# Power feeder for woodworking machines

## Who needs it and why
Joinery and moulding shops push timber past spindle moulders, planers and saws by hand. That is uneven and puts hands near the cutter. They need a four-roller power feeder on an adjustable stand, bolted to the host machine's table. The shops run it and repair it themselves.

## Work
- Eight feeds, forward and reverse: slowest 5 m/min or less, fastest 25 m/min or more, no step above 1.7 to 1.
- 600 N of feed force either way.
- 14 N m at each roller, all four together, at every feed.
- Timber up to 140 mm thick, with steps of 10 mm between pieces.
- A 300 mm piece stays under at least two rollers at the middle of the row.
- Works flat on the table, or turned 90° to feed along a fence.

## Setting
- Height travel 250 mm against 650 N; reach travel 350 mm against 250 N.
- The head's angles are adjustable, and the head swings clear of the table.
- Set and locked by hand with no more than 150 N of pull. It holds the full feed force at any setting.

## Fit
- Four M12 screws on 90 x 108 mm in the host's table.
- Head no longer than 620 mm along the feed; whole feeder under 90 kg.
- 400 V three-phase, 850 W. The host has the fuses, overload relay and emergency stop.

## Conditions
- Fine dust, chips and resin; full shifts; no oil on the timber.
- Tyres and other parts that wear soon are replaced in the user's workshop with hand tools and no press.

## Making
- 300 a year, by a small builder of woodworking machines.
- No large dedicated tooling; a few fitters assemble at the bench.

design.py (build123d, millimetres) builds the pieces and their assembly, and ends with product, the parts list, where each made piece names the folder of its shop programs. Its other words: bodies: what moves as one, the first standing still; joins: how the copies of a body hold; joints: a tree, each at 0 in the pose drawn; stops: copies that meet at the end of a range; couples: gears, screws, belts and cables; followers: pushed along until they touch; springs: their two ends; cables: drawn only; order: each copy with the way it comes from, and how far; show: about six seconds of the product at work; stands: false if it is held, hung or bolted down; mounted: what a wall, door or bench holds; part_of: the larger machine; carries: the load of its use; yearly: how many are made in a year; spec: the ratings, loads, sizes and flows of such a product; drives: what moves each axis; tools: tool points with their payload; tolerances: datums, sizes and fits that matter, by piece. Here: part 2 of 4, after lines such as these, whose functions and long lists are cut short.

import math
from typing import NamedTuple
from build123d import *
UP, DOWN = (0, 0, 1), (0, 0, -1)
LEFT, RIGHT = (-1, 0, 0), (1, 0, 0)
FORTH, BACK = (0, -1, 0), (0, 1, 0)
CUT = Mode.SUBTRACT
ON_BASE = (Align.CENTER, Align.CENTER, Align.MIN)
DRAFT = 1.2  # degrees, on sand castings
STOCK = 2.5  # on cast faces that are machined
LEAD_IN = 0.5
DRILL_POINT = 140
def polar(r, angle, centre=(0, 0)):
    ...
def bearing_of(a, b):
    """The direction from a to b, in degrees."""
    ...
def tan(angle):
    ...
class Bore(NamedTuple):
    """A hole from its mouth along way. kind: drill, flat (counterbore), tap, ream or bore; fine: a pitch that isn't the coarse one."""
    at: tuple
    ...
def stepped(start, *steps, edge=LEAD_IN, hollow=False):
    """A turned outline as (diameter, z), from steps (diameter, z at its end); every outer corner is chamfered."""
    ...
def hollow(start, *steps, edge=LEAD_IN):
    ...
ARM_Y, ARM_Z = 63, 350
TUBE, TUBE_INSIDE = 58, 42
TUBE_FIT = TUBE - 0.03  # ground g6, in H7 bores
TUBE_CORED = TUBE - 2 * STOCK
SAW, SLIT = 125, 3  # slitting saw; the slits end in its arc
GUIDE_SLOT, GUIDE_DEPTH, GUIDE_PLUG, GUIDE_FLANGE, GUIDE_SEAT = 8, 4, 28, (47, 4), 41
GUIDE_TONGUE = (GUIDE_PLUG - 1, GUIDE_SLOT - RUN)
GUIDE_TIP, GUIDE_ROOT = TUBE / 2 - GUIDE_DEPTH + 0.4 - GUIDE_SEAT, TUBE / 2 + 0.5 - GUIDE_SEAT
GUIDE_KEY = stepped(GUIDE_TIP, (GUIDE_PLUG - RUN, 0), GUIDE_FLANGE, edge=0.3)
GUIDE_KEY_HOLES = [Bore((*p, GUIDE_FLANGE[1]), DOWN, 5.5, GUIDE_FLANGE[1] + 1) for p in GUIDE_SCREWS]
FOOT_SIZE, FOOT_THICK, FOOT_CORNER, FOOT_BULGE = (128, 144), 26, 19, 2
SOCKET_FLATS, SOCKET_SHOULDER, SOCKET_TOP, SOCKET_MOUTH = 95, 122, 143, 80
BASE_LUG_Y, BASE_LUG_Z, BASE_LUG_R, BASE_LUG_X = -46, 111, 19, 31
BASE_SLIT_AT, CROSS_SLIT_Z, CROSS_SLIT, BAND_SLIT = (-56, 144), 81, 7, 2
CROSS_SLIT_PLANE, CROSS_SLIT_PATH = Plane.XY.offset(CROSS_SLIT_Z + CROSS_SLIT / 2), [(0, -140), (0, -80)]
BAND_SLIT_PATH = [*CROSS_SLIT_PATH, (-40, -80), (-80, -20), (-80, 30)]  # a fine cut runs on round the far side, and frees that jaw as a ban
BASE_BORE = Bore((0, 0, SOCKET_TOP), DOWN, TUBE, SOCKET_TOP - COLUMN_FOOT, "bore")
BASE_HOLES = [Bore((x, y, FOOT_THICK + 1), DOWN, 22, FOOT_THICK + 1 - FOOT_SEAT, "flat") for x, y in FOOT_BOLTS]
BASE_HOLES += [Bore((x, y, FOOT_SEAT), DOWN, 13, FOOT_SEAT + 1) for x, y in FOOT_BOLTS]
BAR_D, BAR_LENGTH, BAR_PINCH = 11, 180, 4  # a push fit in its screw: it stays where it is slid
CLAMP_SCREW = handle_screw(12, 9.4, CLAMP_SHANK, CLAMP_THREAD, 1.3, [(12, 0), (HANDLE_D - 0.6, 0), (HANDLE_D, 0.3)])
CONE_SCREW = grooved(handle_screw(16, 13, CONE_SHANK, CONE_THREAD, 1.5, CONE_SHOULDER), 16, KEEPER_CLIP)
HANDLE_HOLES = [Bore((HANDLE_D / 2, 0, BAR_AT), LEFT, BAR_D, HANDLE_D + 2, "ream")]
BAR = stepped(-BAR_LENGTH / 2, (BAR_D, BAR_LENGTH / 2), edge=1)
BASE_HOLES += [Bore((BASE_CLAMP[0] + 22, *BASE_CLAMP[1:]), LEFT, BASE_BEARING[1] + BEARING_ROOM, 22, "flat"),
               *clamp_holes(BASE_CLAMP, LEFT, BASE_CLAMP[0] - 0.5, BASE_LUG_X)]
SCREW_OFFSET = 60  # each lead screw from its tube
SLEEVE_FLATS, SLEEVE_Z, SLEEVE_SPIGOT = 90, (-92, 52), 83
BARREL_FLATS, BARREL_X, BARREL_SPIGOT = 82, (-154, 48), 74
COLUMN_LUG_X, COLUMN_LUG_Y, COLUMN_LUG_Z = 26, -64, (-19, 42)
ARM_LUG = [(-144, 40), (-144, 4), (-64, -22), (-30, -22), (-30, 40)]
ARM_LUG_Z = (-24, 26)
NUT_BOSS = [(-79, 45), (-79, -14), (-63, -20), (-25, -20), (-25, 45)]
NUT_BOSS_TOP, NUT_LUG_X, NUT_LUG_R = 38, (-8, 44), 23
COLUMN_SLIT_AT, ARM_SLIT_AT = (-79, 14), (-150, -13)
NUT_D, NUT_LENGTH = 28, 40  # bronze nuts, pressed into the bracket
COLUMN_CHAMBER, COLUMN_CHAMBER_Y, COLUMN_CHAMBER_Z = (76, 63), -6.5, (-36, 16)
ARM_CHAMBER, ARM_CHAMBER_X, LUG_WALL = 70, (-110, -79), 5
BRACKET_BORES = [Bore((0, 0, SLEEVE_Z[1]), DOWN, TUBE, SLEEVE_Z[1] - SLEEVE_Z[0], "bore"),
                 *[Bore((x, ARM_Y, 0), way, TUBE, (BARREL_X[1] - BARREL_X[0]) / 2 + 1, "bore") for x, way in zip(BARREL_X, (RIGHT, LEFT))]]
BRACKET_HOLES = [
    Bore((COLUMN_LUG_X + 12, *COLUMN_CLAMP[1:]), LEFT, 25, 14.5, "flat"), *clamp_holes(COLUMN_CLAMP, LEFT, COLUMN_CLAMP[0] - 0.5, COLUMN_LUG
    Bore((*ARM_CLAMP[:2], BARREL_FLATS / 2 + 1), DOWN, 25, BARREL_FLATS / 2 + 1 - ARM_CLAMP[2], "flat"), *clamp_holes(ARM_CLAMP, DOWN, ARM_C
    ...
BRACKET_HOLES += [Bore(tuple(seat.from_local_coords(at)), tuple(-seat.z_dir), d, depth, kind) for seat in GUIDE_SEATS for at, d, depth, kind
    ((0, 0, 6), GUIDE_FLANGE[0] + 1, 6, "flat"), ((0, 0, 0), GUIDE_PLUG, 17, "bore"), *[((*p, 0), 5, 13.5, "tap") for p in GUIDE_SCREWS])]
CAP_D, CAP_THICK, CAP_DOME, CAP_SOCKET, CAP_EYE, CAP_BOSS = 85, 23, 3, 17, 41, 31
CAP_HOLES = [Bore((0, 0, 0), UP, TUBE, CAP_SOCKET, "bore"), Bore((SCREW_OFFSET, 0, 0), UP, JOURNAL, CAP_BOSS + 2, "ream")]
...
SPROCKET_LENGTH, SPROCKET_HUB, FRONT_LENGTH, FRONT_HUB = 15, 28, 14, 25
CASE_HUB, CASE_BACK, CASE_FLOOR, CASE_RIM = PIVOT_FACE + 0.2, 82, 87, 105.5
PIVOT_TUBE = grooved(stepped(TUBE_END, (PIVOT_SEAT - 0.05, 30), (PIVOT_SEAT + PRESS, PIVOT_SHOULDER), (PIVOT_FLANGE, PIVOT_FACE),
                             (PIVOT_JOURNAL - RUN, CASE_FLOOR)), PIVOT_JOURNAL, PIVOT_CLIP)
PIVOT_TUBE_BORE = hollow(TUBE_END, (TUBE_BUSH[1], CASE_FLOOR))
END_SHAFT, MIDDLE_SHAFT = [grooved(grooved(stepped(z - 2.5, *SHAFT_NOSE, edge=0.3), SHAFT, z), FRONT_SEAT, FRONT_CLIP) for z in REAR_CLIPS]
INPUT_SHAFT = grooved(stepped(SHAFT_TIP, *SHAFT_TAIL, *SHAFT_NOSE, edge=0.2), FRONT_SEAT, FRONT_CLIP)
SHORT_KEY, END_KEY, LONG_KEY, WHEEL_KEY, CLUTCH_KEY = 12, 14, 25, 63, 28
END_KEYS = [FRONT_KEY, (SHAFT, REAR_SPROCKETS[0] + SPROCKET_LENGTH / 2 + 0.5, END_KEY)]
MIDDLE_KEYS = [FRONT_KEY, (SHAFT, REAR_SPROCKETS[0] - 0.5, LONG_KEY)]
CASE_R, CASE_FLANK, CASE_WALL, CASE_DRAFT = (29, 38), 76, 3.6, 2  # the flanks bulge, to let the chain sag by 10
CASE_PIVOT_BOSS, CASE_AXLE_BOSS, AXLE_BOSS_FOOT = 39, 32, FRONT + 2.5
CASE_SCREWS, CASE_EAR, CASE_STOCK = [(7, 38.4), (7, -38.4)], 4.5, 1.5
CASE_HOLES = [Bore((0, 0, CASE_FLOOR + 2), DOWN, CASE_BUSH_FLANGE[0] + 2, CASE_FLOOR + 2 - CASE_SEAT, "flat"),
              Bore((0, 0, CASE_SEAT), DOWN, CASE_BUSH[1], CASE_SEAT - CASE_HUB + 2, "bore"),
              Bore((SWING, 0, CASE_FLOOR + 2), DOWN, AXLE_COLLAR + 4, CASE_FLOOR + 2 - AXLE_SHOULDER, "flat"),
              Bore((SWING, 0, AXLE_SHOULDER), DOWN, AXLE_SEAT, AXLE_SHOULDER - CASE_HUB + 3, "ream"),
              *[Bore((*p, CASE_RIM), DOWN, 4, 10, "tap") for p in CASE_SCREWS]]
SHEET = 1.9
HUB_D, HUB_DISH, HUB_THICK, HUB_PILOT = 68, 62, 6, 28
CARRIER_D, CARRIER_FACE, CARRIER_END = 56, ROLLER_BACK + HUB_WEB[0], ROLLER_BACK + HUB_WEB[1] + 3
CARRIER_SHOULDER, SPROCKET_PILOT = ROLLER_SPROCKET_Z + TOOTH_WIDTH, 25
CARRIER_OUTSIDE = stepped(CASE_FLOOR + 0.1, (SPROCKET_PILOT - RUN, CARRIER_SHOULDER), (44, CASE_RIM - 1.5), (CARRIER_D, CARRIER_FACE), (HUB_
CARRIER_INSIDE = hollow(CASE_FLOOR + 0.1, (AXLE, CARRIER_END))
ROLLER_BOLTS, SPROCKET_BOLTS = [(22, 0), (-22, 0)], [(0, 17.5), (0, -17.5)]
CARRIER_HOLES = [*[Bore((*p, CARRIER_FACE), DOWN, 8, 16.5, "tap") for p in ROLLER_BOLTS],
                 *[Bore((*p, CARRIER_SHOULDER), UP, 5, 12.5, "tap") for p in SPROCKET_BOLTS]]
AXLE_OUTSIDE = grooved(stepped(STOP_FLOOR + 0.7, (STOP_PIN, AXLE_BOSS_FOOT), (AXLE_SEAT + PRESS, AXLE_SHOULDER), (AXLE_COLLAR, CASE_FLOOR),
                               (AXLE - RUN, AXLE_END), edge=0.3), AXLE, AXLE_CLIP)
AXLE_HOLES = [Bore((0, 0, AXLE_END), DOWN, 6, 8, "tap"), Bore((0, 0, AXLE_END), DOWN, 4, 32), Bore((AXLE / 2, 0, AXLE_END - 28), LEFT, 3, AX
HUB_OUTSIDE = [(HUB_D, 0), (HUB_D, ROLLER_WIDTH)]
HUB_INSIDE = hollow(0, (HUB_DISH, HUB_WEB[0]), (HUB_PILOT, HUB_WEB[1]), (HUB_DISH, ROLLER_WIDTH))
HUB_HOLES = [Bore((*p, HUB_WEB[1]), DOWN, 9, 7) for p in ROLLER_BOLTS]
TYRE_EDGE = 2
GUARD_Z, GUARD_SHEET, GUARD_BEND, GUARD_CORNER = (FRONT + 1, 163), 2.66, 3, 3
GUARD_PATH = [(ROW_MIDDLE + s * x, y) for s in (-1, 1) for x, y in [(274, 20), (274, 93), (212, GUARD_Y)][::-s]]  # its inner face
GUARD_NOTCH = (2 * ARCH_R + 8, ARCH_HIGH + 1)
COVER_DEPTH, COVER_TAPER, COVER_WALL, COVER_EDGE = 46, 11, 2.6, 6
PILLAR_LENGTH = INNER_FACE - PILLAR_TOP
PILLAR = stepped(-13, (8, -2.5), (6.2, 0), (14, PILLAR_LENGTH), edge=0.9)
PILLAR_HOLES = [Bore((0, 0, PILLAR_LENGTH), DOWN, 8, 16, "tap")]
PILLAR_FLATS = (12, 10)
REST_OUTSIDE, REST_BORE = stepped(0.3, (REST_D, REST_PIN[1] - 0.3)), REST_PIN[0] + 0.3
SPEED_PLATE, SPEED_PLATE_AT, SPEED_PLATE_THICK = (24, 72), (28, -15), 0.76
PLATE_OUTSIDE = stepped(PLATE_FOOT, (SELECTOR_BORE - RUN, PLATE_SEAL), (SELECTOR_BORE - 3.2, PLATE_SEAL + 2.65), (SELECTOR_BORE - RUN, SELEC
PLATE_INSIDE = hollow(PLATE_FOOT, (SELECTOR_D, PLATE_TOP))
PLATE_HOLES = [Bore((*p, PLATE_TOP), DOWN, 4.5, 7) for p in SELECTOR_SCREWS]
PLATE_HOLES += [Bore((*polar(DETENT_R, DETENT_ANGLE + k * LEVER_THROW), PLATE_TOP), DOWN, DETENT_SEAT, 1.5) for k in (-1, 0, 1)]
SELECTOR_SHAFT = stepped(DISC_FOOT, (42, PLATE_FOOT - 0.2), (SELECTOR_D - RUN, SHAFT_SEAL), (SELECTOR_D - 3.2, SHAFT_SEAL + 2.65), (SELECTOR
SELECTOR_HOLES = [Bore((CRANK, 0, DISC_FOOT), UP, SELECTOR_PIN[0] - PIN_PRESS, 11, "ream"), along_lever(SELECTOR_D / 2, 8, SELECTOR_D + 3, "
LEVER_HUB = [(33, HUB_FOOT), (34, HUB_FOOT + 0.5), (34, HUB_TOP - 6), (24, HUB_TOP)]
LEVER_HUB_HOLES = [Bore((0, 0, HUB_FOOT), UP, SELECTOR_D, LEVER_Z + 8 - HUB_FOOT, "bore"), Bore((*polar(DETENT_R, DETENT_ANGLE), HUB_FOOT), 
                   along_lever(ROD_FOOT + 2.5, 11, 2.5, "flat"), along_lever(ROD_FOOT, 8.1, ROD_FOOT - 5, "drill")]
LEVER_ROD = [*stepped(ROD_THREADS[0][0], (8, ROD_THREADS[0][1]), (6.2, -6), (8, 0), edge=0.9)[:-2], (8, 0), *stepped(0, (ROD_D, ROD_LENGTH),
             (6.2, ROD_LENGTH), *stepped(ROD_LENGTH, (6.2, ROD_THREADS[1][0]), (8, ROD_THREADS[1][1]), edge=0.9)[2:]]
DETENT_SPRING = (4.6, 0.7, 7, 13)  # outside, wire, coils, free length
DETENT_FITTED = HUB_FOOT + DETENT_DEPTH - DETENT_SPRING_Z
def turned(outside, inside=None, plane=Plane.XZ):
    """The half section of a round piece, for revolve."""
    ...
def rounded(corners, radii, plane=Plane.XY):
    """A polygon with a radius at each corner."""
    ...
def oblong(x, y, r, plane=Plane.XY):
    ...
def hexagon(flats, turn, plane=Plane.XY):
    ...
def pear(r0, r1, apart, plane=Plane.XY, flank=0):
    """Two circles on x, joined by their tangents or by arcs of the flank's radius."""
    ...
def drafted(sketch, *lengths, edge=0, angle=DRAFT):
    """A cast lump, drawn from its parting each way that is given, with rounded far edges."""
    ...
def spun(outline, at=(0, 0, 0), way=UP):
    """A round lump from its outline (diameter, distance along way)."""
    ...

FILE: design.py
def drill(holes):
    """Takes the holes out of the piece that is being built."""
    tools = []
    for hole in holes:
        (pilot, deep), d = hole.pilot, hole.d
        outline = [(d, 0), (d, hole.depth)]
        if hole.kind in ("ream", "bore"):
            outline = [(d + 2 * LEAD_IN, 0), (d, LEAD_IN), (d, hole.depth)]
        if hole.kind in ("tap", "ream"):
            outline += [(pilot, hole.depth), (pilot, deep)]
        if hole.kind not in ("flat", "bore"):
            outline += [(0, deep + pilot / 2 / tan(DRILL_POINT / 2))]
        tools.append(spun(outline, hole.at, hole.way))
    if tools:
        add(tools, mode=CUT)


def blend(lump, r):
    """Adds a lump to the casting, with a fillet where the two meet."""
    add(lump)
    fillet(edges(Select.NEW), r)


def trim(at, way, size=900):
    """Faces the piece: takes off all that lies beyond the plane."""
    add(Solid.make_cylinder(size / 2, 60, Plane(at, z_dir=way)), mode=CUT)


def slit(plane, start, end, width=SLIT):
    """The slitting saw's cut, as its centre runs from start to end in the plane."""
    with BuildSketch(plane) as path:
        with Locations(Pos((start[0] + end[0]) / 2, (start[1] + end[1]) / 2)):
            SlotCenterToCenter(math.dist(start, end), SAW, rotation=bearing_of(start, end))
    extrude(path.sketch, width / 2, both=True, mode=CUT)


def keyseat(d, width, middle, length, depth=None):
    """A round-ended slot on the +x side of a shaft along z."""
    with BuildSketch(Plane.YZ.offset(d / 2 - (depth or KEY_DEPTH[width]))) as slot:
        with Locations((0, middle)):
            SlotOverall(length, width, rotation=90)
    extrude(slot.sketch, 8, RIGHT, mode=CUT)


def keyway(width, top, z0=-100, z1=100):
    add(Solid.make_box(top, width, z1 - z0, Plane((0, -width / 2, z0))), mode=CUT)


def helical_groove(crest_d, root_d, lead, crest, flank, z0, z1):
    """One copy a turn of a right-hand groove whose middle passes +x at z = 0; crest is the land between two turns."""
    out = math.copysign(0.3, crest_d - root_d)
    mouth = (lead - crest) / 2 + abs(out) * tan(flank)
    floor = (lead - crest) / 2 - abs(crest_d - root_d) / 2 * tan(flank)
    corners = [(root_d / 2, 0, -floor), (crest_d / 2 + out, 0, -mouth), (crest_d / 2 + out, 0, mouth), (root_d / 2, 0, floor)]
    path = Wire([Edge.make_helix(lead, lead, crest_d / 2)])
    turn = Solid.sweep(Face(Wire.make_polygon(corners)), path, is_frenet=True)
    return [turn.moved(Pos(0, 0, k * lead)) for k in range(math.floor(z0 / lead) - 1, math.ceil(z1 / lead) + 1)]


def gear_outline(module, teeth, backlash=BACKLASH):
    """Involute teeth of 20 degrees, one of them on +x."""
    pitch = module * teeth / 2
    base, tip, root = pitch * math.cos(math.radians(20)), pitch + module, pitch - 1.25 * module
    involute = lambda r: math.sqrt(max(r / base, 1) ** 2 - 1) - math.acos(min(base / r, 1))
    half = lambda r: math.degrees((math.pi * module - backlash) / (4 * pitch) + involute(pitch) - involute(r))
    foot = max(base, root + 0.3 * module)
    radii = [foot + (tip - foot) * (k / 5) ** 1.5 for k in range(6)]
    toe = half(foot) + math.degrees(0.2 * module / root)
    step = 360 / teeth
    heel = [(root + 0.3 * module, half(foot) + math.degrees(0.05 * module / root))] * (foot > root + 0.55 * module)
    fillet_side = [(foot, half(foot)), *heel, (root + 0.06 * module, toe)]
    with BuildLine(mode=Mode.PRIVATE) as tooth:
        Spline(*[polar(r, -half(r)) for r in radii])
        ThreePointArc(polar(tip, -half(tip)), polar(tip, 0), polar(tip, half(tip)))
        Spline(*[polar(r, half(r)) for r in radii[::-1]])
        Spline(*[polar(r, a) for r, a in fillet_side], polar(root, step / 2), *[polar(r, step - a) for r, a in fillet_side[::-1]])
    return Face(Wire([edge.rotate(Axis.Z, k * step) for k in range(teeth) for edge in tooth.edges()]))


def pitch_radius(teeth):
    return CHAIN / 2 / math.sin(math.pi / teeth)


def tip_diameter(teeth):
    return round(2 * pitch_radius(teeth) + 4)


def sprocket_gap(teeth):
    """One tooth gap, on +x: the radius of the roller's seat, and the flank's start, end and centre on the +y side."""
    seat, centre = CHAIN_ROLLER / 2 + 0.1, polar(pitch_radius(teeth), 360 / teeth)
    along = bearing_of((pitch_radius(teeth), 0), centre)
    return seat, polar(seat, along, (pitch_radius(teeth), 0)), polar(CHAIN - seat, along - 180 + FLANK_ARC, centre), centre


def sprocket_gaps(teeth):
    seat, start, end, _ = sprocket_gap(teeth)
    flip = lambda p: (p[0], -p[1])
    with BuildSketch() as gap:
        with BuildLine():
            RadiusArc(flip(end), flip(start), seat - CHAIN)
            ThreePointArc(flip(start), (pitch_radius(teeth) - seat, 0), start)
            RadiusArc(start, end, seat - CHAIN)
            Polyline(end, (end[0] + 3, end[1]), (end[0] + 3, -end[1]), flip(end))
        make_face()
    return [Rot(0, 0, 360 * k / teeth) * gap.face() for k in range(teeth)]


def chain_pins(teeth, apart, turns):
    """The pins of a chain round two sprockets on x, and how far its spans are off the pitch."""
    radii = [pitch_radius(z) for z in teeth]
    leave = math.degrees(math.acos((radii[0] - radii[1]) / apart))
    seats = lambda k, low, high: sorted(a for n in range(teeth[k]) if (a := low + (turns[k] + 360 * n / teeth[k] - low) % 360) <= high)
    wraps = [[polar(radii[0], a) for a in seats(0, leave - 180 / teeth[0], 360 - leave + 180 / teeth[0])],
             [polar(radii[1], a, (apart, 0)) for a in seats(1, -leave - 180 / teeth[1], leave + 180 / teeth[1])]]
    pins, off = [], 0
    for wrap, onto in (wraps, wraps[::-1]):
        a, b = wrap[-1], onto[0]
        links = round(math.dist(a, b) / CHAIN)
        pins += wrap + [(a[0] + (b[0] - a[0]) * k / links, a[1] + (b[1] - a[1]) * k / links) for k in range(1, links)]
        off = max(off, abs(math.dist(a, b) - links * CHAIN))
    return pins, off


SWING_TEETH = (SPROCKET_TEETH, ROLLER_TEETH)
ROLLER_PHASE = min((k / 10 for k in range(200)), key=lambda a: chain_pins(SWING_TEETH, SWING, (SHAFT_TURN - SWING_REST, a))[1])


# ---------------------------------------------------------------- Stand
def base_casting():
    """Parted on x = 0, through the slit."""
    (wide, deep), parting = [v / 2 for v in FOOT_SIZE], Plane.YZ
    fall = wide * tan(DRAFT)
    with BuildPart() as base:
        plan = [(-wide, -deep), (0, -deep - FOOT_BULGE), (wide, -deep), (wide, deep), (0, deep + FOOT_BULGE), (-wide, deep)]
        extrude(rounded(plan, [FOOT_CORNER, 0, FOOT_CORNER, FOOT_CORNER, 0, FOOT_CORNER], Plane.XY.offset(-10)), 50)
        roof = [(-wide - 1, -STOCK), (0, -STOCK - fall), (wide + 1, -STOCK), (wide + 1, FOOT_THICK - fall), (0, FOOT_THICK), (-wide - 1, FOOT_THICK - fall)]
        extrude(rounded(roof, 0, Plane.XZ), 100, both=True, mode=Mode.INTERSECT)
        with BuildPart(mode=Mode.PRIVATE) as socket:
            extrude(hexagon(SOCKET_FLATS, 30, Plane.XY.offset(10)), SOCKET_TOP)
            add(spun([(120, 0), (120, SOCKET_SHOULDER - 8), (SOCKET_MOUTH, SOCKET_TOP), (SOCKET_MOUTH - 4, SOCKET_TOP + STOCK), (0, SOCKET_TOP + STOCK + 1)]), mode=Mode.INTERSECT)
        blend(socket.part, 4)
        nose = oblong((BASE_LUG_Y - BASE_LUG_R, -5), (BASE_LUG_Z - BASE_LUG_R, BASE_LUG_Z + BASE_LUG_R), [BASE_LUG_R - 0.5, 5, 5, BASE_LUG_R - 0.5], parting)
        add(drafted(nose, BASE_LUG_X, -BASE_LUG_X, edge=3))
    return base.part


def make_base():
    with BuildPart() as base:
        add(base_casting())
        Cylinder(TUBE_CORED / 2, 400, mode=CUT)
        trim((0, 0, 0), DOWN)
        trim((0, 0, SOCKET_TOP), UP)
        drill([BASE_BORE, *BASE_HOLES])
        slit(Plane.YZ, (BASE_SLIT_AT[0] - 60, BASE_SLIT_AT[1] + 60), BASE_SLIT_AT)
        slit(CROSS_SLIT_PLANE, *CROSS_SLIT_PATH, CROSS_SLIT)
        for start, end in zip(BAND_SLIT_PATH[1:], BAND_SLIT_PATH[2:]):
            slit(CROSS_SLIT_PLANE, start, end, BAND_SLIT)
    return base.part


def tube_outline(length):
    return stepped(0, (TUBE_FIT, length), edge=1), hollow(0, (TUBE_INSIDE, length), edge=1)


def stand_tube(length, slot):
    with BuildPart() as tube:
        revolve(turned(*tube_outline(length)), Axis.Z)
        keyseat(TUBE, GUIDE_SLOT, sum(slot) / 2, slot[1] - slot[0] + GUIDE_SLOT, GUIDE_DEPTH)
    return tube.part


def make_column():
    return stand_tube(COLUMN_LENGTH, COLUMN_KEYWAY)


def make_arm():
    return stand_tube(ARM_LENGTH, ARM_KEYWAY)


def bracket_casting():
    """Parted on z = 0, through the arm's axis."""
    (low, high), (front, rear) = SLEEVE_Z, BARREL_X
    with BuildPart() as bracket:
        add(drafted(hexagon(SLEEVE_FLATS, 30), high - 7, low + 7, edge=2.5))
        add(spun([(SLEEVE_SPIGOT - 1, low - STOCK), (SLEEVE_SPIGOT + 1, low + 15), (SLEEVE_SPIGOT + 1, high - 15), (SLEEVE_SPIGOT - 1, high + STOCK)]))
        with BuildPart():
            extrude(hexagon(BARREL_FLATS, 0, Plane((front - 10, ARM_Y, 0), BACK, RIGHT)), rear - front + 20, RIGHT)
            ends = [(0, front - STOCK - 4), (BARREL_SPIGOT, front - STOCK + 0.5), (BARREL_SPIGOT + 1, front + 4), (100, front + 11),
                    (100, rear - 11), (BARREL_SPIGOT + 1, rear - 4), (BARREL_SPIGOT, rear + STOCK - 0.5), (0, rear + STOCK + 4)]
            add(spun(ends, (0, ARM_Y, 0), RIGHT), mode=Mode.INTERSECT)
        blend(drafted(oblong((-COLUMN_LUG_X, COLUMN_LUG_X), (COLUMN_LUG_Y, -20), 5), *COLUMN_LUG_Z, edge=3), 4)
        add(drafted(rounded(ARM_LUG, [5, 6, 20, 5, 5]), *ARM_LUG_Z, edge=3))
        blend(drafted(rounded(NUT_BOSS, [5, 10, 15, 5, 5], Plane.XY.offset(10)), NUT_BOSS_TOP - 10, edge=3), 3)
        add(drafted(oblong(NUT_LUG_X, (20, ARM_Y + NUT_LUG_R), 5, Plane.XY.offset(-10)), 10 - SCREW_OFFSET - NUT_LUG_R, edge=3.5))
    return bracket.part


def column_chamber():
    (wide, deep), (low, high) = COLUMN_CHAMBER, COLUMN_CHAMBER_Z
    with BuildPart() as chamber:
        for z, less in ((low, 26), (low + 8, 0), (high - 8, 0), (high, 26)):
            with BuildSketch(Plane.XY.offset(z)):
                with Locations((0, COLUMN_CHAMBER_Y * (not less))):
                    Ellipse((wide - less) / 2, (deep - 0.6 * less) / 2)
        loft(ruled=True)
    return chamber.part


def arm_chamber():
    """Round in the barrel; in the lug it follows the slanted front."""
    (near, far), (a, b) = ARM_CHAMBER_X, ARM_LUG[1:3]
    slant = bearing_of(a, b)
    front = [(x, a[1] + (x - a[0]) * tan(slant) + (LUG_WALL + 0.5) / math.cos(math.radians(slant))) for x in ARM_CHAMBER_X]
    with BuildPart() as chamber:
        add(spun([(TUBE_CORED - 2, near - 3), (ARM_CHAMBER, near + 2), (ARM_CHAMBER, far + 4), (TUBE_CORED - 2, far + 9)], (0, ARM_Y, 0), RIGHT))
        add(drafted(rounded([*front, (far, ARM_Y - 5), (near, ARM_Y - 5)], 4), ARM_LUG_Z[0] + LUG_WALL, ARM_LUG_Z[1] - LUG_WALL, edge=3))
    return chamber.part


def make_cross_bracket():
    with BuildPart() as bracket:
        add(bracket_casting())
        add([column_chamber(), arm_chamber()], mode=CUT)
        for at, way in (((0, 0, SLEEVE_Z[0]), DOWN), ((0, 0, SLEEVE_Z[1]), UP), ((BARREL_X[0], ARM_Y, 0), LEFT), ((BARREL_X[1], ARM_Y, 0), RIGHT)):
            trim(at, way)
        drill(BRACKET_BORES + BRACKET_HOLES)
        slit(Plane.YZ, (COLUMN_SLIT_AT[0] - 60, COLUMN_SLIT_AT[1]), COLUMN_SLIT_AT)
        slit(Plane.YZ, (COLUMN_SLIT_AT[0], COLUMN_SLIT_AT[1] + 60), COLUMN_SLIT_AT)
        slit(Plane.XY, (ARM_SLIT_AT[0] - 60, ARM_SLIT_AT[1]), ARM_SLIT_AT)
    return bracket.part


def guide_tongue():
    return Plane.XY.offset(GUIDE_ROOT) * SlotOverall(*GUIDE_TONGUE, mode=Mode.PRIVATE)


def make_guide_key():
    tongue = guide_tongue()
    with BuildPart() as key:
        revolve(turned(GUIDE_KEY), Axis.Z)
        trim((0, 0, GUIDE_ROOT), DOWN)
        extrude(tongue, GUIDE_ROOT - GUIDE_TIP, DOWN)
        drill(GUIDE_KEY_HOLES)
    return key.part


def cap_casting():
    """Parted on its open face."""
    with BuildPart() as cap:
        add(drafted(pear(CAP_D / 2, CAP_EYE / 2, SCREW_OFFSET, Plane.XY.offset(-STOCK)), CAP_THICK + STOCK, edge=2))
        add(spun([(CAP_D - 9, CAP_THICK - 1), (CAP_D - 14, CAP_THICK + 1), (CAP_D / 2, CAP_THICK + CAP_DOME - 0.5), (12, CAP_THICK + CAP_DOME)]))
        add(spun([(CAP_EYE - 3, CAP_THICK - 3), (CAP_EYE - 4, CAP_BOSS + STOCK)], (SCREW_OFFSET, 0, 0)))
    return cap.part


def make_tube_cap():
    with BuildPart() as cap:
        add(cap_casting())
        trim((0, 0, 0), DOWN)
        trim((0, 0, CAP_BOSS), UP)
        drill(CAP_HOLES + CAP_SIDE_HOLES)
    return cap.part


def lead_screw(end):
    """The thread is one turn, repeated."""
    with BuildPart() as turn:
        Cylinder(LEAD_D / 2, LEAD, align=ON_BASE)
        add(helical_groove(LEAD_D, LEAD_ROOT, LEAD, LEAD_CREST, 15, 0, LEAD), mode=CUT)
    with BuildPart() as screw:
        revolve(turned(LEAD_SCREW_HEAD), Axis.Z)
        drill(LEAD_SCREW_HOLES)
        with Locations((0, 0, THREAD_TOP - LEAD)):
            add(turn.part)
    tip, *flanks, _ = turn.faces().sort_by(lambda face: face.center().Z if face.geom_type == GeomType.PLANE else LEAD / 2)
    head = screw.faces().sort_by(lambda face: face.center().Z if face.geom_type == GeomType.PLANE else 0)[1:]
    thread = [face.moved(Pos(0, 0, z)) for z in range(end, THREAD_TOP - LEAD, LEAD) for face in flanks]
    return Part([Solid(Shell([tip.moved(Pos(0, 0, end)), *thread, *head]))])


def make_lift_screw():
    return lead_screw(LIFT_SCREW_END)


def make_reach_screw():
    return lead_screw(REACH_SCREW_END)


def make_screw_nut():
    with BuildPart() as nut:
        revolve(turned(NUT_OUTSIDE, NUT_INSIDE), Axis.Z)
        add(helical_groove(NUT_BORE, NUT_MAJOR, LEAD, NUT_CREST, 15, 0, NUT_LENGTH), mode=CUT)
    return nut.part


def cone_socket(at, way, stock=0):
    return spun([(cone_at(-STOCK - 2) - 2 * stock, -STOCK - 2), (cone_at(CONE_ROOM - stock) - 2 * stock, CONE_ROOM - stock)], at, way)


def cone_plug(at, way, stock=0):
    if stock:
        return spun([(cone_at(-CONE_GAP) + 2 * stock, 0), (cone_at(CONE_LENGTH) + 2 * stock, PLUG_LENGTH + stock), (0, PLUG_LENGTH + stock + 2.5)], at, way)
    return spun(CONE_PLUG, at, way)


def arm_end_casting():
    """Parted on z = 0, through the arm's axis."""
    with BuildPart() as end:
        with BuildSketch(Plane.XZ.rotated((0, 0, 180))):
            with BuildLine():
                Polyline((KNUCKLE_CROWN / 2, KNUCKLE_TOP + STOCK), (0, KNUCKLE_TOP + STOCK), (0, KNUCKLE_SEAM - STOCK),
                         (KNUCKLE_D / 2 - 1, KNUCKLE_SEAM - STOCK), (KNUCKLE_D / 2 + 0.3, 0))
                RadiusArc((KNUCKLE_D / 2 + 0.3, 0), (KNUCKLE_CROWN / 2, KNUCKLE_TOP + STOCK), -50)
            make_face()
        revolve(axis=Axis.Z)
        with BuildPart(mode=Mode.PRIVATE) as clamp:
            extrude(hexagon(CLAMP_FLATS, 0, Plane.YZ), CLAMP_X[1] + 10, RIGHT)
            ends = [(36, 4), (46, CLAMP_X[0] - 2), (96, CLAMP_X[0] + 12), (96, CLAMP_X[1] - 7), (74, CLAMP_X[1] - 1), (72, CLAMP_X[1] + STOCK - 0.5), (0, CLAMP_X[1] + STOCK + 4)]
            add(spun(ends, way=RIGHT), mode=Mode.INTERSECT)
        blend(clamp.part, 4)
        blend(drafted(oblong(END_LUG_X, (END_LUG_Y, -10), 5), *END_LUG_Z, edge=3), 2)
        add(drafted(rounded(END_RIB, 3), END_RIB_HALF, -END_RIB_HALF, edge=2))
    return end.part


def make_arm_end():
    with BuildPart() as end:
        add(arm_end_casting())
        trim((0, 0, KNUCKLE_SEAM), DOWN)
        trim((CLAMP_X[1], 0, 0), RIGHT)
        add(cone_socket((0, 0, KNUCKLE_SEAM), UP), mode=CUT)
        drill([END_SEAT, END_KEEPER, END_BORE, *END_HOLES])
        slit(Plane.XY, (END_SLIT_AT[0] + 110, END_SLIT_AT[1]), END_SLIT_AT)
    return end.part


def elbow_casting():
    """Parted on y = 0, through both axes."""
    r = ELBOW_D / 2 + 0.5
    with BuildPart() as elbow:
        with BuildSketch(Plane.YZ):
            with BuildLine():
                Polyline((r, -6), (r, ELBOW_SEAM + STOCK), (0, ELBOW_SEAM + STOCK + 1), (0, -r - 1.5), (6, -r - 1))
                TangentArc((6, -r - 1), (r, -6), tangent=(6, 0.5))
            make_face()
        revolve(axis=Axis.Z)
        blend(spun([(ELBOW_D - 2, 0), (ELBOW_D, ELBOW_MOUTH + STOCK - 0.5), (0, ELBOW_MOUTH + STOCK + 3)], way=LEFT), 4)
        blend(spun([(ELBOW_BOSS[0], 10), (ELBOW_BOSS[1], ELBOW_BACK + STOCK), (0, ELBOW_BACK + STOCK + 1)], way=RIGHT), 4)
        blend(cone_plug((0, 0, ELBOW_SEAM), UP, STOCK), 3)
    return elbow.part


def make_elbow():
    with BuildPart() as elbow:
        add(elbow_casting())
        trim((0, 0, ELBOW_SEAM), UP)
        trim((-ELBOW_MOUTH, 0, 0), LEFT)
        trim((ELBOW_BACK, 0, 0), RIGHT)
        add(cone_plug((0, 0, ELBOW_SEAM), UP))
        add(cone_socket((-ELBOW_MOUTH, 0, 0), RIGHT), mode=CUT)
        drill([ELBOW_KEEPER, *ELBOW_HOLES])
    return elbow.part


def collar_section(x, half, top, bottom, n):
    """A full oval across x; both halves lean in from z = 0, for draft."""
    halves = []
    for high in (top, bottom):
        lean = abs(high) * tan(2)
        fine = [Vector(x, (half - lean * (r := math.sin(t) ** (2 / n))) * math.copysign(abs(math.cos(t)) ** (2 / n), math.cos(t)), high * r)
                for t in (math.pi * k / 400 for k in range(1, 400))]
        fine = [Vector(x, half, 0), *fine, Vector(x, -half, 0)]
        run = [0]
        for a, b in zip(fine, fine[1:]):
            run.append(run[-1] + (b - a).length)
        points = [fine[min(range(401), key=lambda i: abs(run[i] - run[-1] * k / 16))] for k in range(17)]
        ends = [Vector(0, -lean * (1 if abs(high) > 12 else 12), way * high).normalized() * (run[-1] / 16) for way in (1, -1)]
        halves.append(Edge.make_spline(points, ends, parameters=list(range(17)), scale=False))
    return Face(Wire(halves))

def collar_casting():
    """Parted on z = 0, through the cone's axis."""
    with BuildPart() as collar:
        loft([collar_section(*row) for row in COLLAR_ROWS])
        add(spun([(ELBOW_D - 2, 1), (ELBOW_D - 2, 2.2), (0, 3.2)], way=RIGHT))
        add(cone_plug((0, 0, 0), RIGHT, STOCK))
        add(spun([(WAIST - 2 * STOCK, -40), (WAIST - 2 * STOCK - 2, 0.5), (WAIST - 2 * STOCK, 30)], (COLLAR_X, 0, 0)), mode=CUT)
        face = COLLAR_X + COLLAR_SPLIT - STOCK
        extrude(rounded([(face - 20, -40), (face, -40), (face - 1, 0.5), (face, 40), (face - 20, 40)], 0, Plane.XZ), 80, both=True, mode=CUT)
    return collar.part


def make_motor_collar():
    with BuildPart() as collar:
        add(collar_casting())
        trim((0, 0, 0), RIGHT)
        add(cone_plug((0, 0, 0), RIGHT))
        trim((COLLAR_X + COLLAR_SPLIT, 0, 0), LEFT)
        trim((COLLAR_X, 0, COLLAR_Z[0]), DOWN, 2 * COLLAR_FLAT_R)
        trim((COLLAR_X, 0, COLLAR_Z[1]), UP, 2 * COLLAR_FLAT_R)
        with Locations((COLLAR_X, 0, 0)):
            Cylinder(WAIST / 2, 100, mode=CUT)
        drill(COLLAR_HOLES)
    return collar.part


def strap_casting():
    """The collar's cap, parted on its middle plane; its origin is on the motor's axis."""
    high, face = COLLAR_THICK / 2 + 1.5, STOCK - COLLAR_SPLIT
    with BuildPart() as strap:
        with BuildSketch() as plan:
            Circle(STRAP_R)
            Rectangle(2 * STRAP_EAR, 2 * COLLAR_HALF)
            Circle(WAIST / 2 - STOCK, mode=CUT)
            with Locations((face + 50, 0)):
                Rectangle(100, 200, mode=CUT)
            fillet([v for v in plan.vertices() if abs(v.X + STRAP_EAR) < 0.01], 4)
        add(drafted(plan.sketch, high, -high))
        out, wide = STRAP_RIB
        rib = [(STRAP_R - 3, -wide - 1.5), (STRAP_R + out - 0.3, -wide + 1), (STRAP_R + out, 0), (STRAP_R + out - 0.3, wide - 1), (STRAP_R - 3, wide + 1.5)]
        revolve(rounded(rib, 0, Plane.XZ.rotated((0, 0, 115))), Axis.Z, 130)
        for y in (-COLLAR_BOLT_Y, COLLAR_BOLT_Y):
            add(spun([(STRAP_BOSS[0] + 1, 5), (STRAP_BOSS[0], STRAP_BOSS[1] - 2), (STRAP_BOSS[0] - 3, STRAP_BOSS[1]), (0, STRAP_BOSS[1] + 0.5)], (0, y, 0), LEFT))
    return strap.part


def make_collar_cap():
    with BuildPart() as strap:
        add(strap_casting())
        trim((-COLLAR_SPLIT, 0, 0), RIGHT)
        trim((0, 0, COLLAR_THICK / 2), UP)
        trim((0, 0, -COLLAR_THICK / 2), DOWN)
        Cylinder(WAIST / 2, 100, mode=CUT)
        drill(STRAP_HOLES)
    return strap.part


def turned_piece(outside, inside=None, holes=()):
    with BuildPart() as piece:
        revolve(turned(outside, inside), Axis.Z)
        drill(holes)
    return piece.part


def make_clamp_screw():
    return turned_piece(CLAMP_SCREW, holes=HANDLE_HOLES)


def make_cone_screw():
    return turned_piece(CONE_SCREW, holes=HANDLE_HOLES)


def make_tommy_bar():
    """Pinched near each end after fitting, so that it stays in its screw."""
    with BuildPart() as bar:
        revolve(turned(BAR), Axis.Z)
        for z in (BAR_PINCH - BAR_LENGTH / 2, BAR_LENGTH / 2 - BAR_PINCH):
            with Locations((0, 0, z)):
                Box(BAR_D + 1.6, 3, 3)
            with Locations((0, BAR_D / 2 + 3.2, z), (0, -BAR_D / 2 - 3.2, z)):
                Cylinder(4, 20, rotation=(0, 90, 0), mode=CUT)
    return bar.part


# ---------------------------------------------------------------- Head: housing and covers
def head_outline(inset=0.0, z=0.0, least=0.0):
    """The housing's outline, or one that lies inside it, with corners of the least radius or more."""
    corners = []
    for k, p in enumerate(OUTLINE):
        arrive = bearing_of(OUTLINE[k - 1], p)
        turn = (bearing_of(p, OUTLINE[(k + 1) % len(OUTLINE)]) - arrive) % 360
        corners.append(polar(inset / math.cos(math.radians(turn / 2)), arrive + 90 + turn / 2, p))
    return rounded(corners, [max(r - inset, least) for r in OUTLINE_R], Plane.XY.offset(z))


def oil_room(z=0.0, grown=0.0):
    """The gearbox's pocket."""
    x0, y0, x1, y1 = WORM_ROOM
    with BuildSketch() as room:
        for at, r in ((CLUTCH_AT, CLUTCH_ROOM), (WHEEL_AT, WHEEL_ROOM)):
            with Locations(at):
                Circle(r + grown)
        with Locations(((x0 + x1) / 2, (y0 + y1) / 2)):
            Rectangle(x1 - x0 + 2 * grown, y1 - y0 + 2 * grown)
        fillet([v for v in room.vertices() if abs(v.Y - CLUTCH_AT[1]) > 15], 8)
    return Plane.XY.offset(z) * room.sketch


def housing_blank():
    """The outside of the casting, parted on its rear rim."""
    rim = REAR - STOCK
    with BuildPart() as blank:
        add(drafted(head_outline(z=rim), FRONT - rim, edge=5, angle=1))
        add([spun([(PIVOT_PAD, FRONT - 1), (PIVOT_PAD - 1, PIVOT_FACE + STOCK)], (*at, 0)) for at in PIVOTS])
        x, y = ARCH_AT
        arch = oblong((x - ARCH_R, x + ARCH_R), (y - 14, y + ARCH_R + 4), [4, 4, ARCH_R - 0.5, ARCH_R - 0.5], Plane.XY.offset(FRONT - 1))
        blend(drafted(arch, ARCH_HIGH + 1, edge=2, angle=10), 2)
        add([spun([(d + 2, -0.5), (d - 1, PIP_HIGH - 0.5), (d - 4, PIP_HIGH)], at) for at, d in PIPS])
        wide, high, long = GUARD_LUG
        lug = drafted(oblong((-wide / 2, wide / 2), (GUARD_Y - high, GUARD_Y + 2), 3, Plane.XY.offset(FRONT - 6)), long + 6, angle=2)
        with Locations(*[(x, 0) for x in GUARD_LUGS]):
            add(lug)
        blend(spun([(NECK_PAD + 2, TOP - 8), (NECK_PAD - 2, NECK_FOOT + STOCK)], way=BACK), 3)
        add(spun([(SELECTOR_PAD + 4, -5), (SELECTOR_PAD - 2, SELECTOR_FACE + STOCK)], SELECTOR.origin, SELECTOR.z_dir))
    return blank.part


def housing_rooms():
    """What the core forms: the chain room round the gearbox, and the oil room."""
    rim, floor, face = REAR - STOCK, FRONT - FRONT_WALL, INNER_FACE - STOCK
    deep, top = floor + 2 - face, Plane.XY.offset(floor + 2)
    grow = deep * tan(1)
    with BuildPart() as rooms:
        add(drafted(head_outline(WALL, rim, 10), floor - rim, edge=3, angle=1))
        with BuildSketch() as block:
            add(oil_room(grown=WALL + grow))
            with Locations(*BOX_SCREWS, *BOX_DOWELS):
                Circle(7 + grow)
            with Locations(PIVOTS[1]):
                Circle(PIVOT_BOSS / 2 + grow)
            with Locations(Pos(*POSTS[0]) * Pos(POST_D, 0)):
                SlotCenterToCenter(2 * POST_D, POST_D + 2 * grow)
            Polygon(*GEARBOX_BLOCK, align=None)
            outer = block.face().outer_wire()
        with BuildSketch() as wall:
            add(Face(outer.offset_2d(5).offset_2d(-5)))
        add(drafted(top * wall.sketch, -deep, angle=1), mode=CUT)
        add(drafted(oil_room(face - 1), floor - face + 1, edge=3, angle=1))
        bosses = [*[(PIVOTS[k], PIVOT_BOSS) for k in (0, 2, 3)], (POSTS[1], POST_D)]
        add([spun([(d, face), (d + 2 * grow, floor - 3), (d + 2 * grow + 8, floor + 1)], (*at, 0)) for at, d in bosses], mode=CUT)
        add([drafted(oblong((x - 4, x + 4), (10, y), 0, top), 12 - deep, angle=1) for x, y in PIVOTS], mode=CUT)
        ends = [(OUTLINE[0][0] - 2, PIVOTS[0][0]), (PIVOTS[3][0], OUTLINE[1][0] + 2)]
        add([drafted(oblong(x, (PIVOT_Y - 11, PIVOT_Y + 11), 0, top), 12 - deep, angle=1) for x in ends], mode=CUT)
        (x, y), half = REST_AT, 7 + grow
        add(drafted(oblong((x - half, x + half), (10, y + half), [0, 0, half - 0.5, half - 0.5], top), -deep, angle=1), mode=CUT)
        add([spun([(33, BOX_SEAT - STOCK), (34, floor - 3), (42, floor + 1)], (*at, 0)) for at in (WHEEL_AT, CLUTCH_AT)], mode=CUT)
        (x, y), (wide, high) = SPRING_PINS[1], PIN_PAD
        add(drafted(oblong((x - wide / 2, x + wide / 2), (y - 19, WHEEL_AT[1]), 0, top), -high - 2, angle=5), mode=CUT)
    return rooms.part


def stop_slot(hand):
    """The window that a roller's axle swings in, about its pivot."""
    start = STOP_ARC[0] if hand > 0 else 180 - sum(STOP_ARC)
    with BuildSketch() as slot:
        SlotArc(Edge.make_circle(SWING, Plane.XY, start, start + STOP_ARC[1]), STOP_SLOT)
    return slot.sketch


def make_housing():
    with BuildPart() as housing:
        add(housing_blank())
        add(housing_rooms(), mode=CUT)
        trim((0, 100, REAR), DOWN)
        extrude(head_outline(REBATE, INNER_FACE, 10), 40, DOWN, mode=CUT)
        trim((0, NECK_FOOT, 0), BACK)
        trim(SELECTOR.offset(SELECTOR_FACE).origin, SELECTOR.z_dir, SELECTOR_PAD + 10)
        with BuildSketch(Plane.XY.offset(STOP_FLOOR)):
            add([Pos(*at) * stop_slot(hand) for at, hand in zip(PIVOTS, HANDS)])
        extrude(amount=10, dir=UP, mode=CUT)
        with BuildSketch(Plane.XY.offset(FRONT + 0.5)):
            with Locations(*[(x, GUARD_Y + 2.5) for x in GUARD_LUGS]):
                Rectangle(GUARD_LUG[0] + 4, 5)
        extrude(amount=30, dir=UP, mode=CUT)
        drill(HOUSING_HOLES)
    return housing.part


def dowel_slot(z=0.0):
    with BuildSketch() as slot:
        with Locations(BOX_DOWELS[0]):
            SlotCenterToCenter(2 * DOWEL_TRAVEL, DOWEL_SLOT, rotation=DOWEL_LINE)
    return Plane.XY.offset(z) * slot.sketch


def make_gearbox_cover():
    with BuildPart() as cover:
        extrude(rounded(BOX_OUTLINE, BOX_OUTLINE_R), BOX_COVER, DOWN)
        for at in (WHEEL_AT, CLUTCH_AT):
            with Locations((*at, COVER_BOSS_TOP)):
                Cylinder(COVER_BOSS / 2, -COVER_BOSS_TOP - 1, align=ON_BASE)
        extrude(dowel_slot(), BOX_COVER, DOWN, mode=CUT)
        chamfer(cover.faces().sort_by(Axis.Z)[-1].inner_wires()[0].edges(), LEAD_IN)
        drill(BOX_COVER_HOLES)
    return cover.part


def gasket_outline():
    with BuildSketch() as flat:
        add(rounded(BOX_OUTLINE, BOX_OUTLINE_R))
        add(oil_room(), mode=CUT)
        with Locations(*BOX_SCREWS, *BOX_DOWELS):
            Circle(2.75, mode=CUT)
        with Locations(PIVOTS[1]):
            Circle(PIVOT_SEAT / 2 + 0.25, mode=CUT)
    return flat.sketch


def make_gasket():
    with BuildPart() as gasket:
        extrude(gasket_outline(), GASKET_SHEET, UP)
    return gasket.part


def cover_form(wall=0.0):
    """The rear cover's outside, or its inside; z = 0 is its rim."""
    deep = COVER_DEPTH - wall
    inset = wall * math.hypot(1, COVER_TAPER / COVER_DEPTH)
    with BuildPart() as form:
        loft([head_outline(inset), head_outline(inset + COVER_TAPER * deep / COVER_DEPTH, -deep, OUTLINE_R[0] - inset)], ruled=True)
        fillet(form.faces().sort_by(Axis.Z)[0].edges(), COVER_EDGE - wall)
    return form.part


REAR_COVER_HOLES = [Bore((*p, -COVER_DEPTH), UP, 8.5, COVER_WALL + 1) for p in POSTS]


def make_rear_cover():
    with BuildPart() as cover:
        add(cover_form())
        add(cover_form(COVER_WALL), mode=CUT)
        drill(REAR_COVER_HOLES)
    return cover.part


def make_cover_pillar():
    with BuildPart() as pillar:
        revolve(turned(PILLAR), Axis.Z)
        with Locations(*[(x * (PILLAR_FLATS[0] / 2 + 2), 0, PILLAR_LENGTH) for x in (-1, 1)]):
            Box(4, 20, 2 * PILLAR_FLATS[1], mode=CUT)
        drill(PILLAR_HOLES)
    return pillar.part


def make_chain_rest():
    return turned_piece(REST_OUTSIDE, holes=[Bore((0, 0, 0), UP, REST_BORE, REST_PIN[1])])


GUARD_HOLES, GUARD_HOLE = [(x, GUARD_SCREW_Z) for x in GUARD_LUGS], 6.6


def make_guard():
    with BuildPart() as guard:
        with BuildSketch(Plane.XY.offset(GUARD_Z[0])):
            with BuildLine():
                inner = FilletPolyline(*GUARD_PATH, radius=GUARD_BEND)
                offset(inner, GUARD_SHEET, side=Side.LEFT)
            make_face()
        extrude(amount=GUARD_Z[1] - GUARD_Z[0], dir=UP)
        fillet(guard.edges().filter_by(Axis.X).group_by(Axis.Y)[0], GUARD_CORNER)
        with Locations((ARCH_AT[0], GUARD_Y, GUARD_Z[0])):
            Box(GUARD_NOTCH[0], 10, 2 * GUARD_NOTCH[1], mode=CUT)
        drill([Bore((x, GUARD_Y + GUARD_SHEET, z), FORTH, GUARD_HOLE, GUARD_SHEET + 1) for x, z in GUARD_HOLES])
    return guard.part


def speed_plate_outline():
    with BuildSketch() as flat:
        with Locations(SPEED_PLATE_AT):
            RectangleRounded(*SPEED_PLATE, 2)
        Circle(SELECTOR_PAD / 2 + 2, mode=CUT)
    return flat.sketch


def make_speed_plate():
    with BuildPart() as plate:
        extrude(speed_plate_outline(), SPEED_PLATE_THICK, UP)
    return plate.part


def make_neck():
    return turned_piece(NECK_OUTSIDE, NECK_INSIDE, NECK_HOLES)


# ---------------------------------------------------------------- Head: gearbox
def make_worm_shaft():
    with BuildPart() as worm:
        revolve(turned(WORM_SHAFT, WORM_SOCKET), Axis.Z)
        add(spun([(WORM_RELIEF[0], z) for z in WORM_RELIEF[1:]]), mode=CUT)
        keyway(*WORM_KEYWAY, WORM_TOP + 1)
        drill([WORM_PIN])
    return worm.part


def keyed_shaft(outline, *keys):
    """keys: the seat's diameter, and the key's middle and length."""
    with BuildPart() as shaft:
        revolve(turned(outline), Axis.Z)
        for d, middle, length in keys:
            keyseat(d, KEYWAY_TOP[d][0], middle, length)
    return shaft.part


def change_hexagon(flats, z):
    return rounded([polar(flats / math.sqrt(3), 60 * k) for k in range(6)], 0, Plane.XY.offset(z))


def change_shaft(outline, *keys):
    """A shaft whose tail carries a change gear."""
    with BuildPart() as shaft:
        add(keyed_shaft(outline, *keys))
        with BuildSketch(Plane.XY.offset(CHANGE_Z)):
            Circle(SHAFT)
            add(change_hexagon(CHANGE_HEX - CHANGE_PLAY, 0), mode=CUT)
        extrude(amount=CHANGE_LENGTH, dir=DOWN, mode=CUT)
    return shaft.part


def make_wheel_shaft():
    return keyed_shaft(WHEEL_SHAFT, (WHEEL_SEAT, 0, WHEEL_KEY))


def make_clutch_shaft():
    return change_shaft(CLUTCH_SHAFT, (CLUTCH_SEAT, 0, CLUTCH_KEY))


FIXED_GEAR_BORE = hollow(0, (WHEEL_SEAT, GEAR_FACE))


def fixed_gear(teeth):
    with BuildPart() as gear:
        extrude(gear_outline(SHIFT_MODULE, teeth), GEAR_FACE, UP)
        add(spun(FIXED_GEAR_BORE), mode=CUT)
        keyway(*KEYWAY_TOP[WHEEL_SEAT])
    return gear.part


def make_fast_pinion():
    return fixed_gear(FAST_PAIR[0])


def make_slow_pinion():
    return fixed_gear(SLOW_PAIR[0])


FREE_GEAR_BORE = hollow(0, (BUSH[0], GEAR_FACE - DOG_POCKET_DEPTH), (DOG_RING, GEAR_FACE), edge=0.3)


def dog_pocket(turn):
    """The room that the two dogs sweep in their play."""
    half, r = DOG_PLAY / 2, DOG_POCKET / 2
    corner, waist = half + math.degrees(math.asin(DOG_WIDTH / DOG_POCKET)), DOG_WIDTH / 2 / math.cos(math.radians(half))
    with BuildSketch() as pocket:
        with BuildLine():
            for side in (0, 180):
                ThreePointArc(polar(r, side - corner), polar(r, side), polar(r, side + corner))
                Polyline(polar(r, side + corner), polar(waist, side + 90), polar(r, side + 180 - corner))
        make_face()
        fillet([v for v in pocket.vertices() if abs(v.X) > 1], DOG_POCKET_R)
    return Rot(0, 0, turn) * Plane.XY.offset(GEAR_FACE - DOG_POCKET_DEPTH).location * pocket.sketch


def free_gear(teeth):
    """It runs loose until the clutch's dogs enter its cross-shaped pocket."""
    with BuildPart() as gear:
        extrude(gear_outline(SHIFT_MODULE, teeth), GEAR_FACE, UP)
        add(spun(FREE_GEAR_BORE), mode=CUT)
        for turn in (0, 90):
            extrude(dog_pocket(turn), GEAR_FACE, UP, mode=CUT)
    return gear.part


def make_fast_gear():
    return free_gear(FAST_PAIR[1])


def make_slow_gear():
    return free_gear(SLOW_PAIR[1])


CLUTCH_INSIDE = hollow(-CLUTCH_HALF - DOG_HIGH, (CLUTCH_SEAT, CLUTCH_HALF + DOG_HIGH), edge=0.3)


def make_dog_clutch():
    with BuildPart() as clutch:
        revolve(turned(CLUTCH_OUTSIDE, CLUTCH_INSIDE), Axis.Z)
        half, tip = DOG_WIDTH / 2, CLUTCH_HALF + DOG_HIGH
        beside = [(half, CLUTCH_HALF), (CLUTCH_D, CLUTCH_HALF), (CLUTCH_D, tip + 1), (half - DOG_LEAD - 1, tip + 1), (half, tip - DOG_LEAD)]
        for side, end in ((1, 1), (1, -1), (-1, 1), (-1, -1)):
            extrude(rounded([(side * x, end * z) for x, z in beside], 0, Plane.XZ), CLUTCH_D, both=True, mode=CUT)
        keyway(*KEYWAY_TOP[CLUTCH_SEAT])
    return clutch.part


CHANGE_TEETH_Z = (CHANGE_LENGTH - CHANGE_FACE) / 2
CHANGE_HUB, CHANGE_BORE = stepped(0, (FRONT_HUB, CHANGE_LENGTH)), hollow(0, (CHANGE_HEX + 0.2, CHANGE_LENGTH), edge=0.2)


def change_gear(teeth):
    with BuildPart() as gear:
        extrude(Pos(0, 0, CHANGE_TEETH_Z) * gear_outline(CHANGE_MODULE, teeth), CHANGE_FACE, UP)
        revolve(turned(CHANGE_HUB), Axis.Z)
        add(spun(CHANGE_BORE), mode=CUT)
        extrude(change_hexagon(CHANGE_HEX, 0), CHANGE_LENGTH, UP, mode=CUT)
    return gear.part


def make_small_change_gear():
    return change_gear(CHANGE_PAIR[0])


def make_large_change_gear():
    return change_gear(CHANGE_PAIR[1])


def make_gearbox_bush():
    return turned_piece(BUSH_OUTSIDE, BUSH_INSIDE)


def make_selector_plate():
    return turned_piece(PLATE_OUTSIDE, PLATE_INSIDE, PLATE_HOLES)


def make_selector_shaft():
    return turned_piece(SELECTOR_SHAFT, holes=SELECTOR_HOLES)


def make_lever_hub():
    return turned_piece(LEVER_HUB, holes=LEVER_HUB_HOLES)


def make_lever_rod():
    return turned_piece(LEVER_ROD)


def make_detent_spring():
    outside, wire = DETENT_SPRING[:2]
    return ring(outside - 2 * wire, outside, DETENT_FITTED)


# ---------------------------------------------------------------- Head: chains, swing arms and rollers
def make_end_shaft():
    return keyed_shaft(END_SHAFT, *END_KEYS)


def make_middle_shaft():
    return keyed_shaft(MIDDLE_SHAFT, *MIDDLE_KEYS)


def make_input_shaft():
    return change_shaft(INPUT_SHAFT, *MIDDLE_KEYS)


def make_pivot_tube():
    return turned_piece(PIVOT_TUBE, PIVOT_TUBE_BORE)


def tooth_rim(teeth, z):
    """A sprocket blank's rim, eased on both sides so that it enters the chain."""
    tip = tip_diameter(teeth)
    return [(tip - 8, z), (tip, z + 1), (tip, z + TOOTH_WIDTH - 1), (tip - 8, z + TOOTH_WIDTH)]


FRONT_BLANK, REAR_BLANK = (FRONT_SEAT, FRONT_HUB, FRONT_LENGTH), (SHAFT, SPROCKET_HUB, SPROCKET_LENGTH)


def sprocket_blank(teeth, bore, d, length):
    z, hub = (length - TOOTH_WIDTH) / 2, stepped(0, (d, length))
    return [*hub[:2], (d, z), *tooth_rim(teeth, z), (d, z + TOOTH_WIDTH), *hub[2:]], hollow(0, (bore, length), edge=0.3)


def keyed_sprocket(teeth, bore, d, length):
    with BuildPart() as sprocket:
        revolve(turned(*sprocket_blank(teeth, bore, d, length)), Axis.Z)
        extrude(sprocket_gaps(teeth), length, UP, mode=CUT)
        keyway(*KEYWAY_TOP[bore])
    return sprocket.part


def make_sprocket():
    return keyed_sprocket(SPROCKET_TEETH, *FRONT_BLANK)


def make_outer_sprocket():
    """The middle chain runs on two more of these."""
    return keyed_sprocket(REAR_TEETH, *REAR_BLANK)


ROLLER_SPROCKET = tooth_rim(ROLLER_TEETH, 0), hollow(0, (SPROCKET_PILOT, TOOTH_WIDTH))
ROLLER_SPROCKET_HOLES = [Bore((*p, TOOTH_WIDTH), DOWN, 5.5, TOOTH_WIDTH + 1) for p in SPROCKET_BOLTS]


def make_roller_sprocket():
    with BuildPart() as sprocket:
        revolve(turned(*ROLLER_SPROCKET), Axis.Z)
        extrude(sprocket_gaps(ROLLER_TEETH), TOOTH_WIDTH, UP, mode=CUT)
        drill(ROLLER_SPROCKET_HOLES)
    return sprocket.part


def case_outline(z=0.0):
    with BuildSketch() as shape:
        add(pear(*CASE_R, SWING, flank=CASE_FLANK))
        with Locations(*CASE_SCREWS):
            Circle(CASE_EAR)
    return Plane.XY.offset(z) * Face(shape.face().outer_wire().offset_2d(3).offset_2d(-3))


def case_casting():
    """Parted on its rim; the origin is on the pivot, the roller's axle on +x."""
    rim = CASE_RIM + CASE_STOCK
    with BuildPart() as case:
        add(drafted(case_outline(rim), CASE_BACK - rim, edge=1.5, angle=CASE_DRAFT))
        add(drafted(pear(*[r - CASE_WALL for r in CASE_R], SWING, Plane.XY.offset(rim), CASE_FLANK - CASE_WALL), CASE_FLOOR - 0.5 - rim, edge=1, angle=CASE_DRAFT), mode=CUT)
        for x, d, flare, cored, foot in ((0, CASE_PIVOT_BOSS, 3.5, 25, CASE_HUB - CASE_STOCK), (SWING, CASE_AXLE_BOSS, 2, 15, AXLE_BOSS_FOOT)):
            add(spun([(d - 1.2, foot), (d, CASE_BACK + 0.5 - flare), (d + 2 * flare, CASE_BACK + 0.5), (d - 2, CASE_FLOOR - 2), (d - 4, CASE_FLOOR + 1)], (x, 0, 0)))
            add(spun([(cored - 4, foot + 3.5), (cored - 1.6, foot + 4.7), (cored, CASE_FLOOR + 1)], (x, 0, 0)), mode=CUT)
    return case.part


def make_swing_case():
    with BuildPart() as case:
        add(case_casting())
        trim((0, 0, CASE_RIM), UP)
        trim((0, 0, CASE_HUB), DOWN)
        drill(CASE_HOLES)
    return case.part


def case_cover_outline():
    with BuildSketch() as flat:
        add(case_outline())
        with Locations((SWING, 0)):
            Circle(CARRIER_D / 2 + 0.5, mode=CUT)
        with Locations(*CASE_SCREWS):
            Circle(2.25, mode=CUT)
    return flat.sketch


def make_case_cover():
    with BuildPart() as cover:
        extrude(case_cover_outline(), SHEET, UP)
    return cover.part


# The spring's rear leg lies under a pin in the housing; its front leg presses on the axle's boss.
SPRING_TIP = SWING_REST + math.degrees(math.asin((SPRING_R + (SPRING_WIRE + CASE_AXLE_BOSS) / 2 - 0.1) / SWING))
SPRING_WRAP = 900 + SPRING_TIP
SPRING_Z = FRONT + SPRING_WIRE / 2 + 0.7

def make_arm_spring():
    rise = SPRING_PITCH * SPRING_WRAP / 360
    with BuildPart() as spring:
        coil = Edge.make_helix(SPRING_PITCH, rise, SPRING_R).rotate(Axis.Z, 90)
        with BuildSketch(Plane(coil @ 0, z_dir=LEFT)):
            Circle(SPRING_WIRE / 2)
        sweep(path=coil, is_frenet=True)
        for end, turn in zip(spring.faces().filter_by(GeomType.PLANE).sort_by(Axis.Z), (0, SPRING_TIP)):
            extrude(end, SPRING_LEG, polar(1, turn))
    return spring.part


def make_left_hand_spring():
    """For the two arms that point the other way."""
    with BuildPart() as spring:
        add(make_arm_spring())
        mirror(about=Plane.YZ, mode=Mode.REPLACE)
    return spring.part


def make_roller_axle():
    return turned_piece(AXLE_OUTSIDE, holes=AXLE_HOLES)


def make_roller_carrier():
    return turned_piece(CARRIER_OUTSIDE, CARRIER_INSIDE, CARRIER_HOLES)


def make_roller_hub():
    return turned_piece(HUB_OUTSIDE, HUB_INSIDE, HUB_HOLES)


def make_tyre():
    with BuildPart() as tyre:
        Cylinder(ROLLER_D / 2, ROLLER_WIDTH, align=ON_BASE)
        fillet(tyre.edges().filter_by(GeomType.CIRCLE), TYRE_EDGE)
        Cylinder(HUB_D / 2, ROLLER_WIDTH, align=ON_BASE, mode=CUT)
    return tyre.part


# ---------------------------------------------------------------- Bought parts
def ring(inside, outside, length, z=0.0):
    return turned_piece([(outside, z), (outside, z + length)], [(inside, z), (inside, z + length)])


def outer_ring(bore, inner, outside, width):
    """A ball bearing's outer ring, with its balls and sunk shields."""
    land = outside - (inner - bore)
    return turned_piece([(outside, 0), (outside, width)], [(land, 0), (land, 0.3), (inner + 0.1, 0.3), (inner + 0.1, width - 0.3), (land, width - 0.3), (land, width)])


def flanged_bush(inside, outside, length, flange, thick):
    """z = 0 is under the flange."""
    return turned_piece([(outside, thick - length), (outside, 0), (flange, 0), (flange, thick)], [(inside, thick - length), (inside, thick)])


def o_ring(bore, cord):
    with BuildPart() as seal:
        Torus((bore + cord) / 2, cord / 2)
    return seal.part


def key_socket(flats, top, deep):
    with BuildSketch(Plane.XY.offset(top)) as socket:
        RegularPolygon(flats / 2, 6, major_radius=False)
    extrude(socket.sketch, deep, DOWN, mode=CUT)


def shank(d, length):
    return [(d - 1.2, -length), (d, 0.6 - length), (d, 0)]


def cap_screw(d, length):
    """ISO 4762."""
    head, flats = {4: (7, 3), 5: (8.5, 4), 6: (10, 5), 8: (13, 6), 12: (18, 10)}[d]
    with BuildPart() as screw:
        revolve(turned([*shank(d, length), (head, 0), (head, 0.9 * d), (0.89 * head, d)]), Axis.Z)
        key_socket(flats, d, 0.55 * d)
    return screw.part


def button_screw(d, length):
    """ISO 7380."""
    head, high, flats = {4: (7.6, 2.2, 2.5), 5: (9.5, 2.75, 3), 6: (10.5, 3.3, 4)}[d]
    with BuildPart() as screw:
        revolve(turned([*shank(d, length), (head, 0), (head, 0.15 * high), (0.9 * head, 0.42 * high), (0.7 * head, 0.78 * high), (0.48 * head, high)]), Axis.Z)
        key_socket(flats, high, 0.6 * high)
    return screw.part


def set_screw(d, length):
    """ISO 4026; z = 0 is its top."""
    with BuildPart() as screw:
        revolve(turned(shank(d, length)), Axis.Z)
        key_socket(d / 2, 0, 0.4 * d)
    return screw.part


def hexagon_head(flats, high):
    with BuildPart() as head:
        with BuildSketch():
            RegularPolygon(flats / 2, 6, major_radius=False)
        extrude(amount=high)
        revolve(turned([(flats, 0), (1.16 * flats, 0.06 * flats), (1.16 * flats, high - 0.06 * flats), (flats, high)]), Axis.Z, mode=Mode.INTERSECT)
    return head.part


def make_clamp_bolt():
    with BuildPart() as bolt:
        add(hexagon_head(21, 8.8))
        revolve(turned(shank(14, 60)), Axis.Z)
    return bolt.part


def make_collar_lever():
    """It ratchets on its screw; z = 0 is under its hub, and the handle points along x."""
    x, z = polar(1, 15)
    with BuildPart() as lever:
        revolve(turned([*shank(8, 50), (18, 0), (20, 26), (16, 34)]), Axis.Z)
        add(spun([(11, 0), (15, 74), (10, 80)], (0, 0, 18), (x, 0, z)))
    return lever.part


def make_gear_washer():
    """DIN 127 B, pressed flat."""
    with BuildPart() as washer:
        add(ring(12.2, 21.1, GEAR_WASHER))
        with Locations((8, 0, 0)):
            Box(8, 1, 3 * GEAR_WASHER, mode=CUT)
    return washer.part


def make_gear_nut():
    with BuildPart() as nut:
        add(hexagon_head(18, GEAR_NUT))
        Cylinder(6, 3 * GEAR_NUT, mode=CUT)
    return nut.part


def dowel(d, length):
    return turned_piece([(0.8 * d, 0), (d, d / 10), (d, length - d / 10), (0.8 * d, length)])


def parallel_key(width, length):
    """DIN 6885 A; it lies along z, its underside on x = 0."""
    with BuildPart() as key:
        with BuildSketch(Plane.YZ):
            SlotOverall(length, width, rotation=90)
        extrude(amount=width)
    return key.part
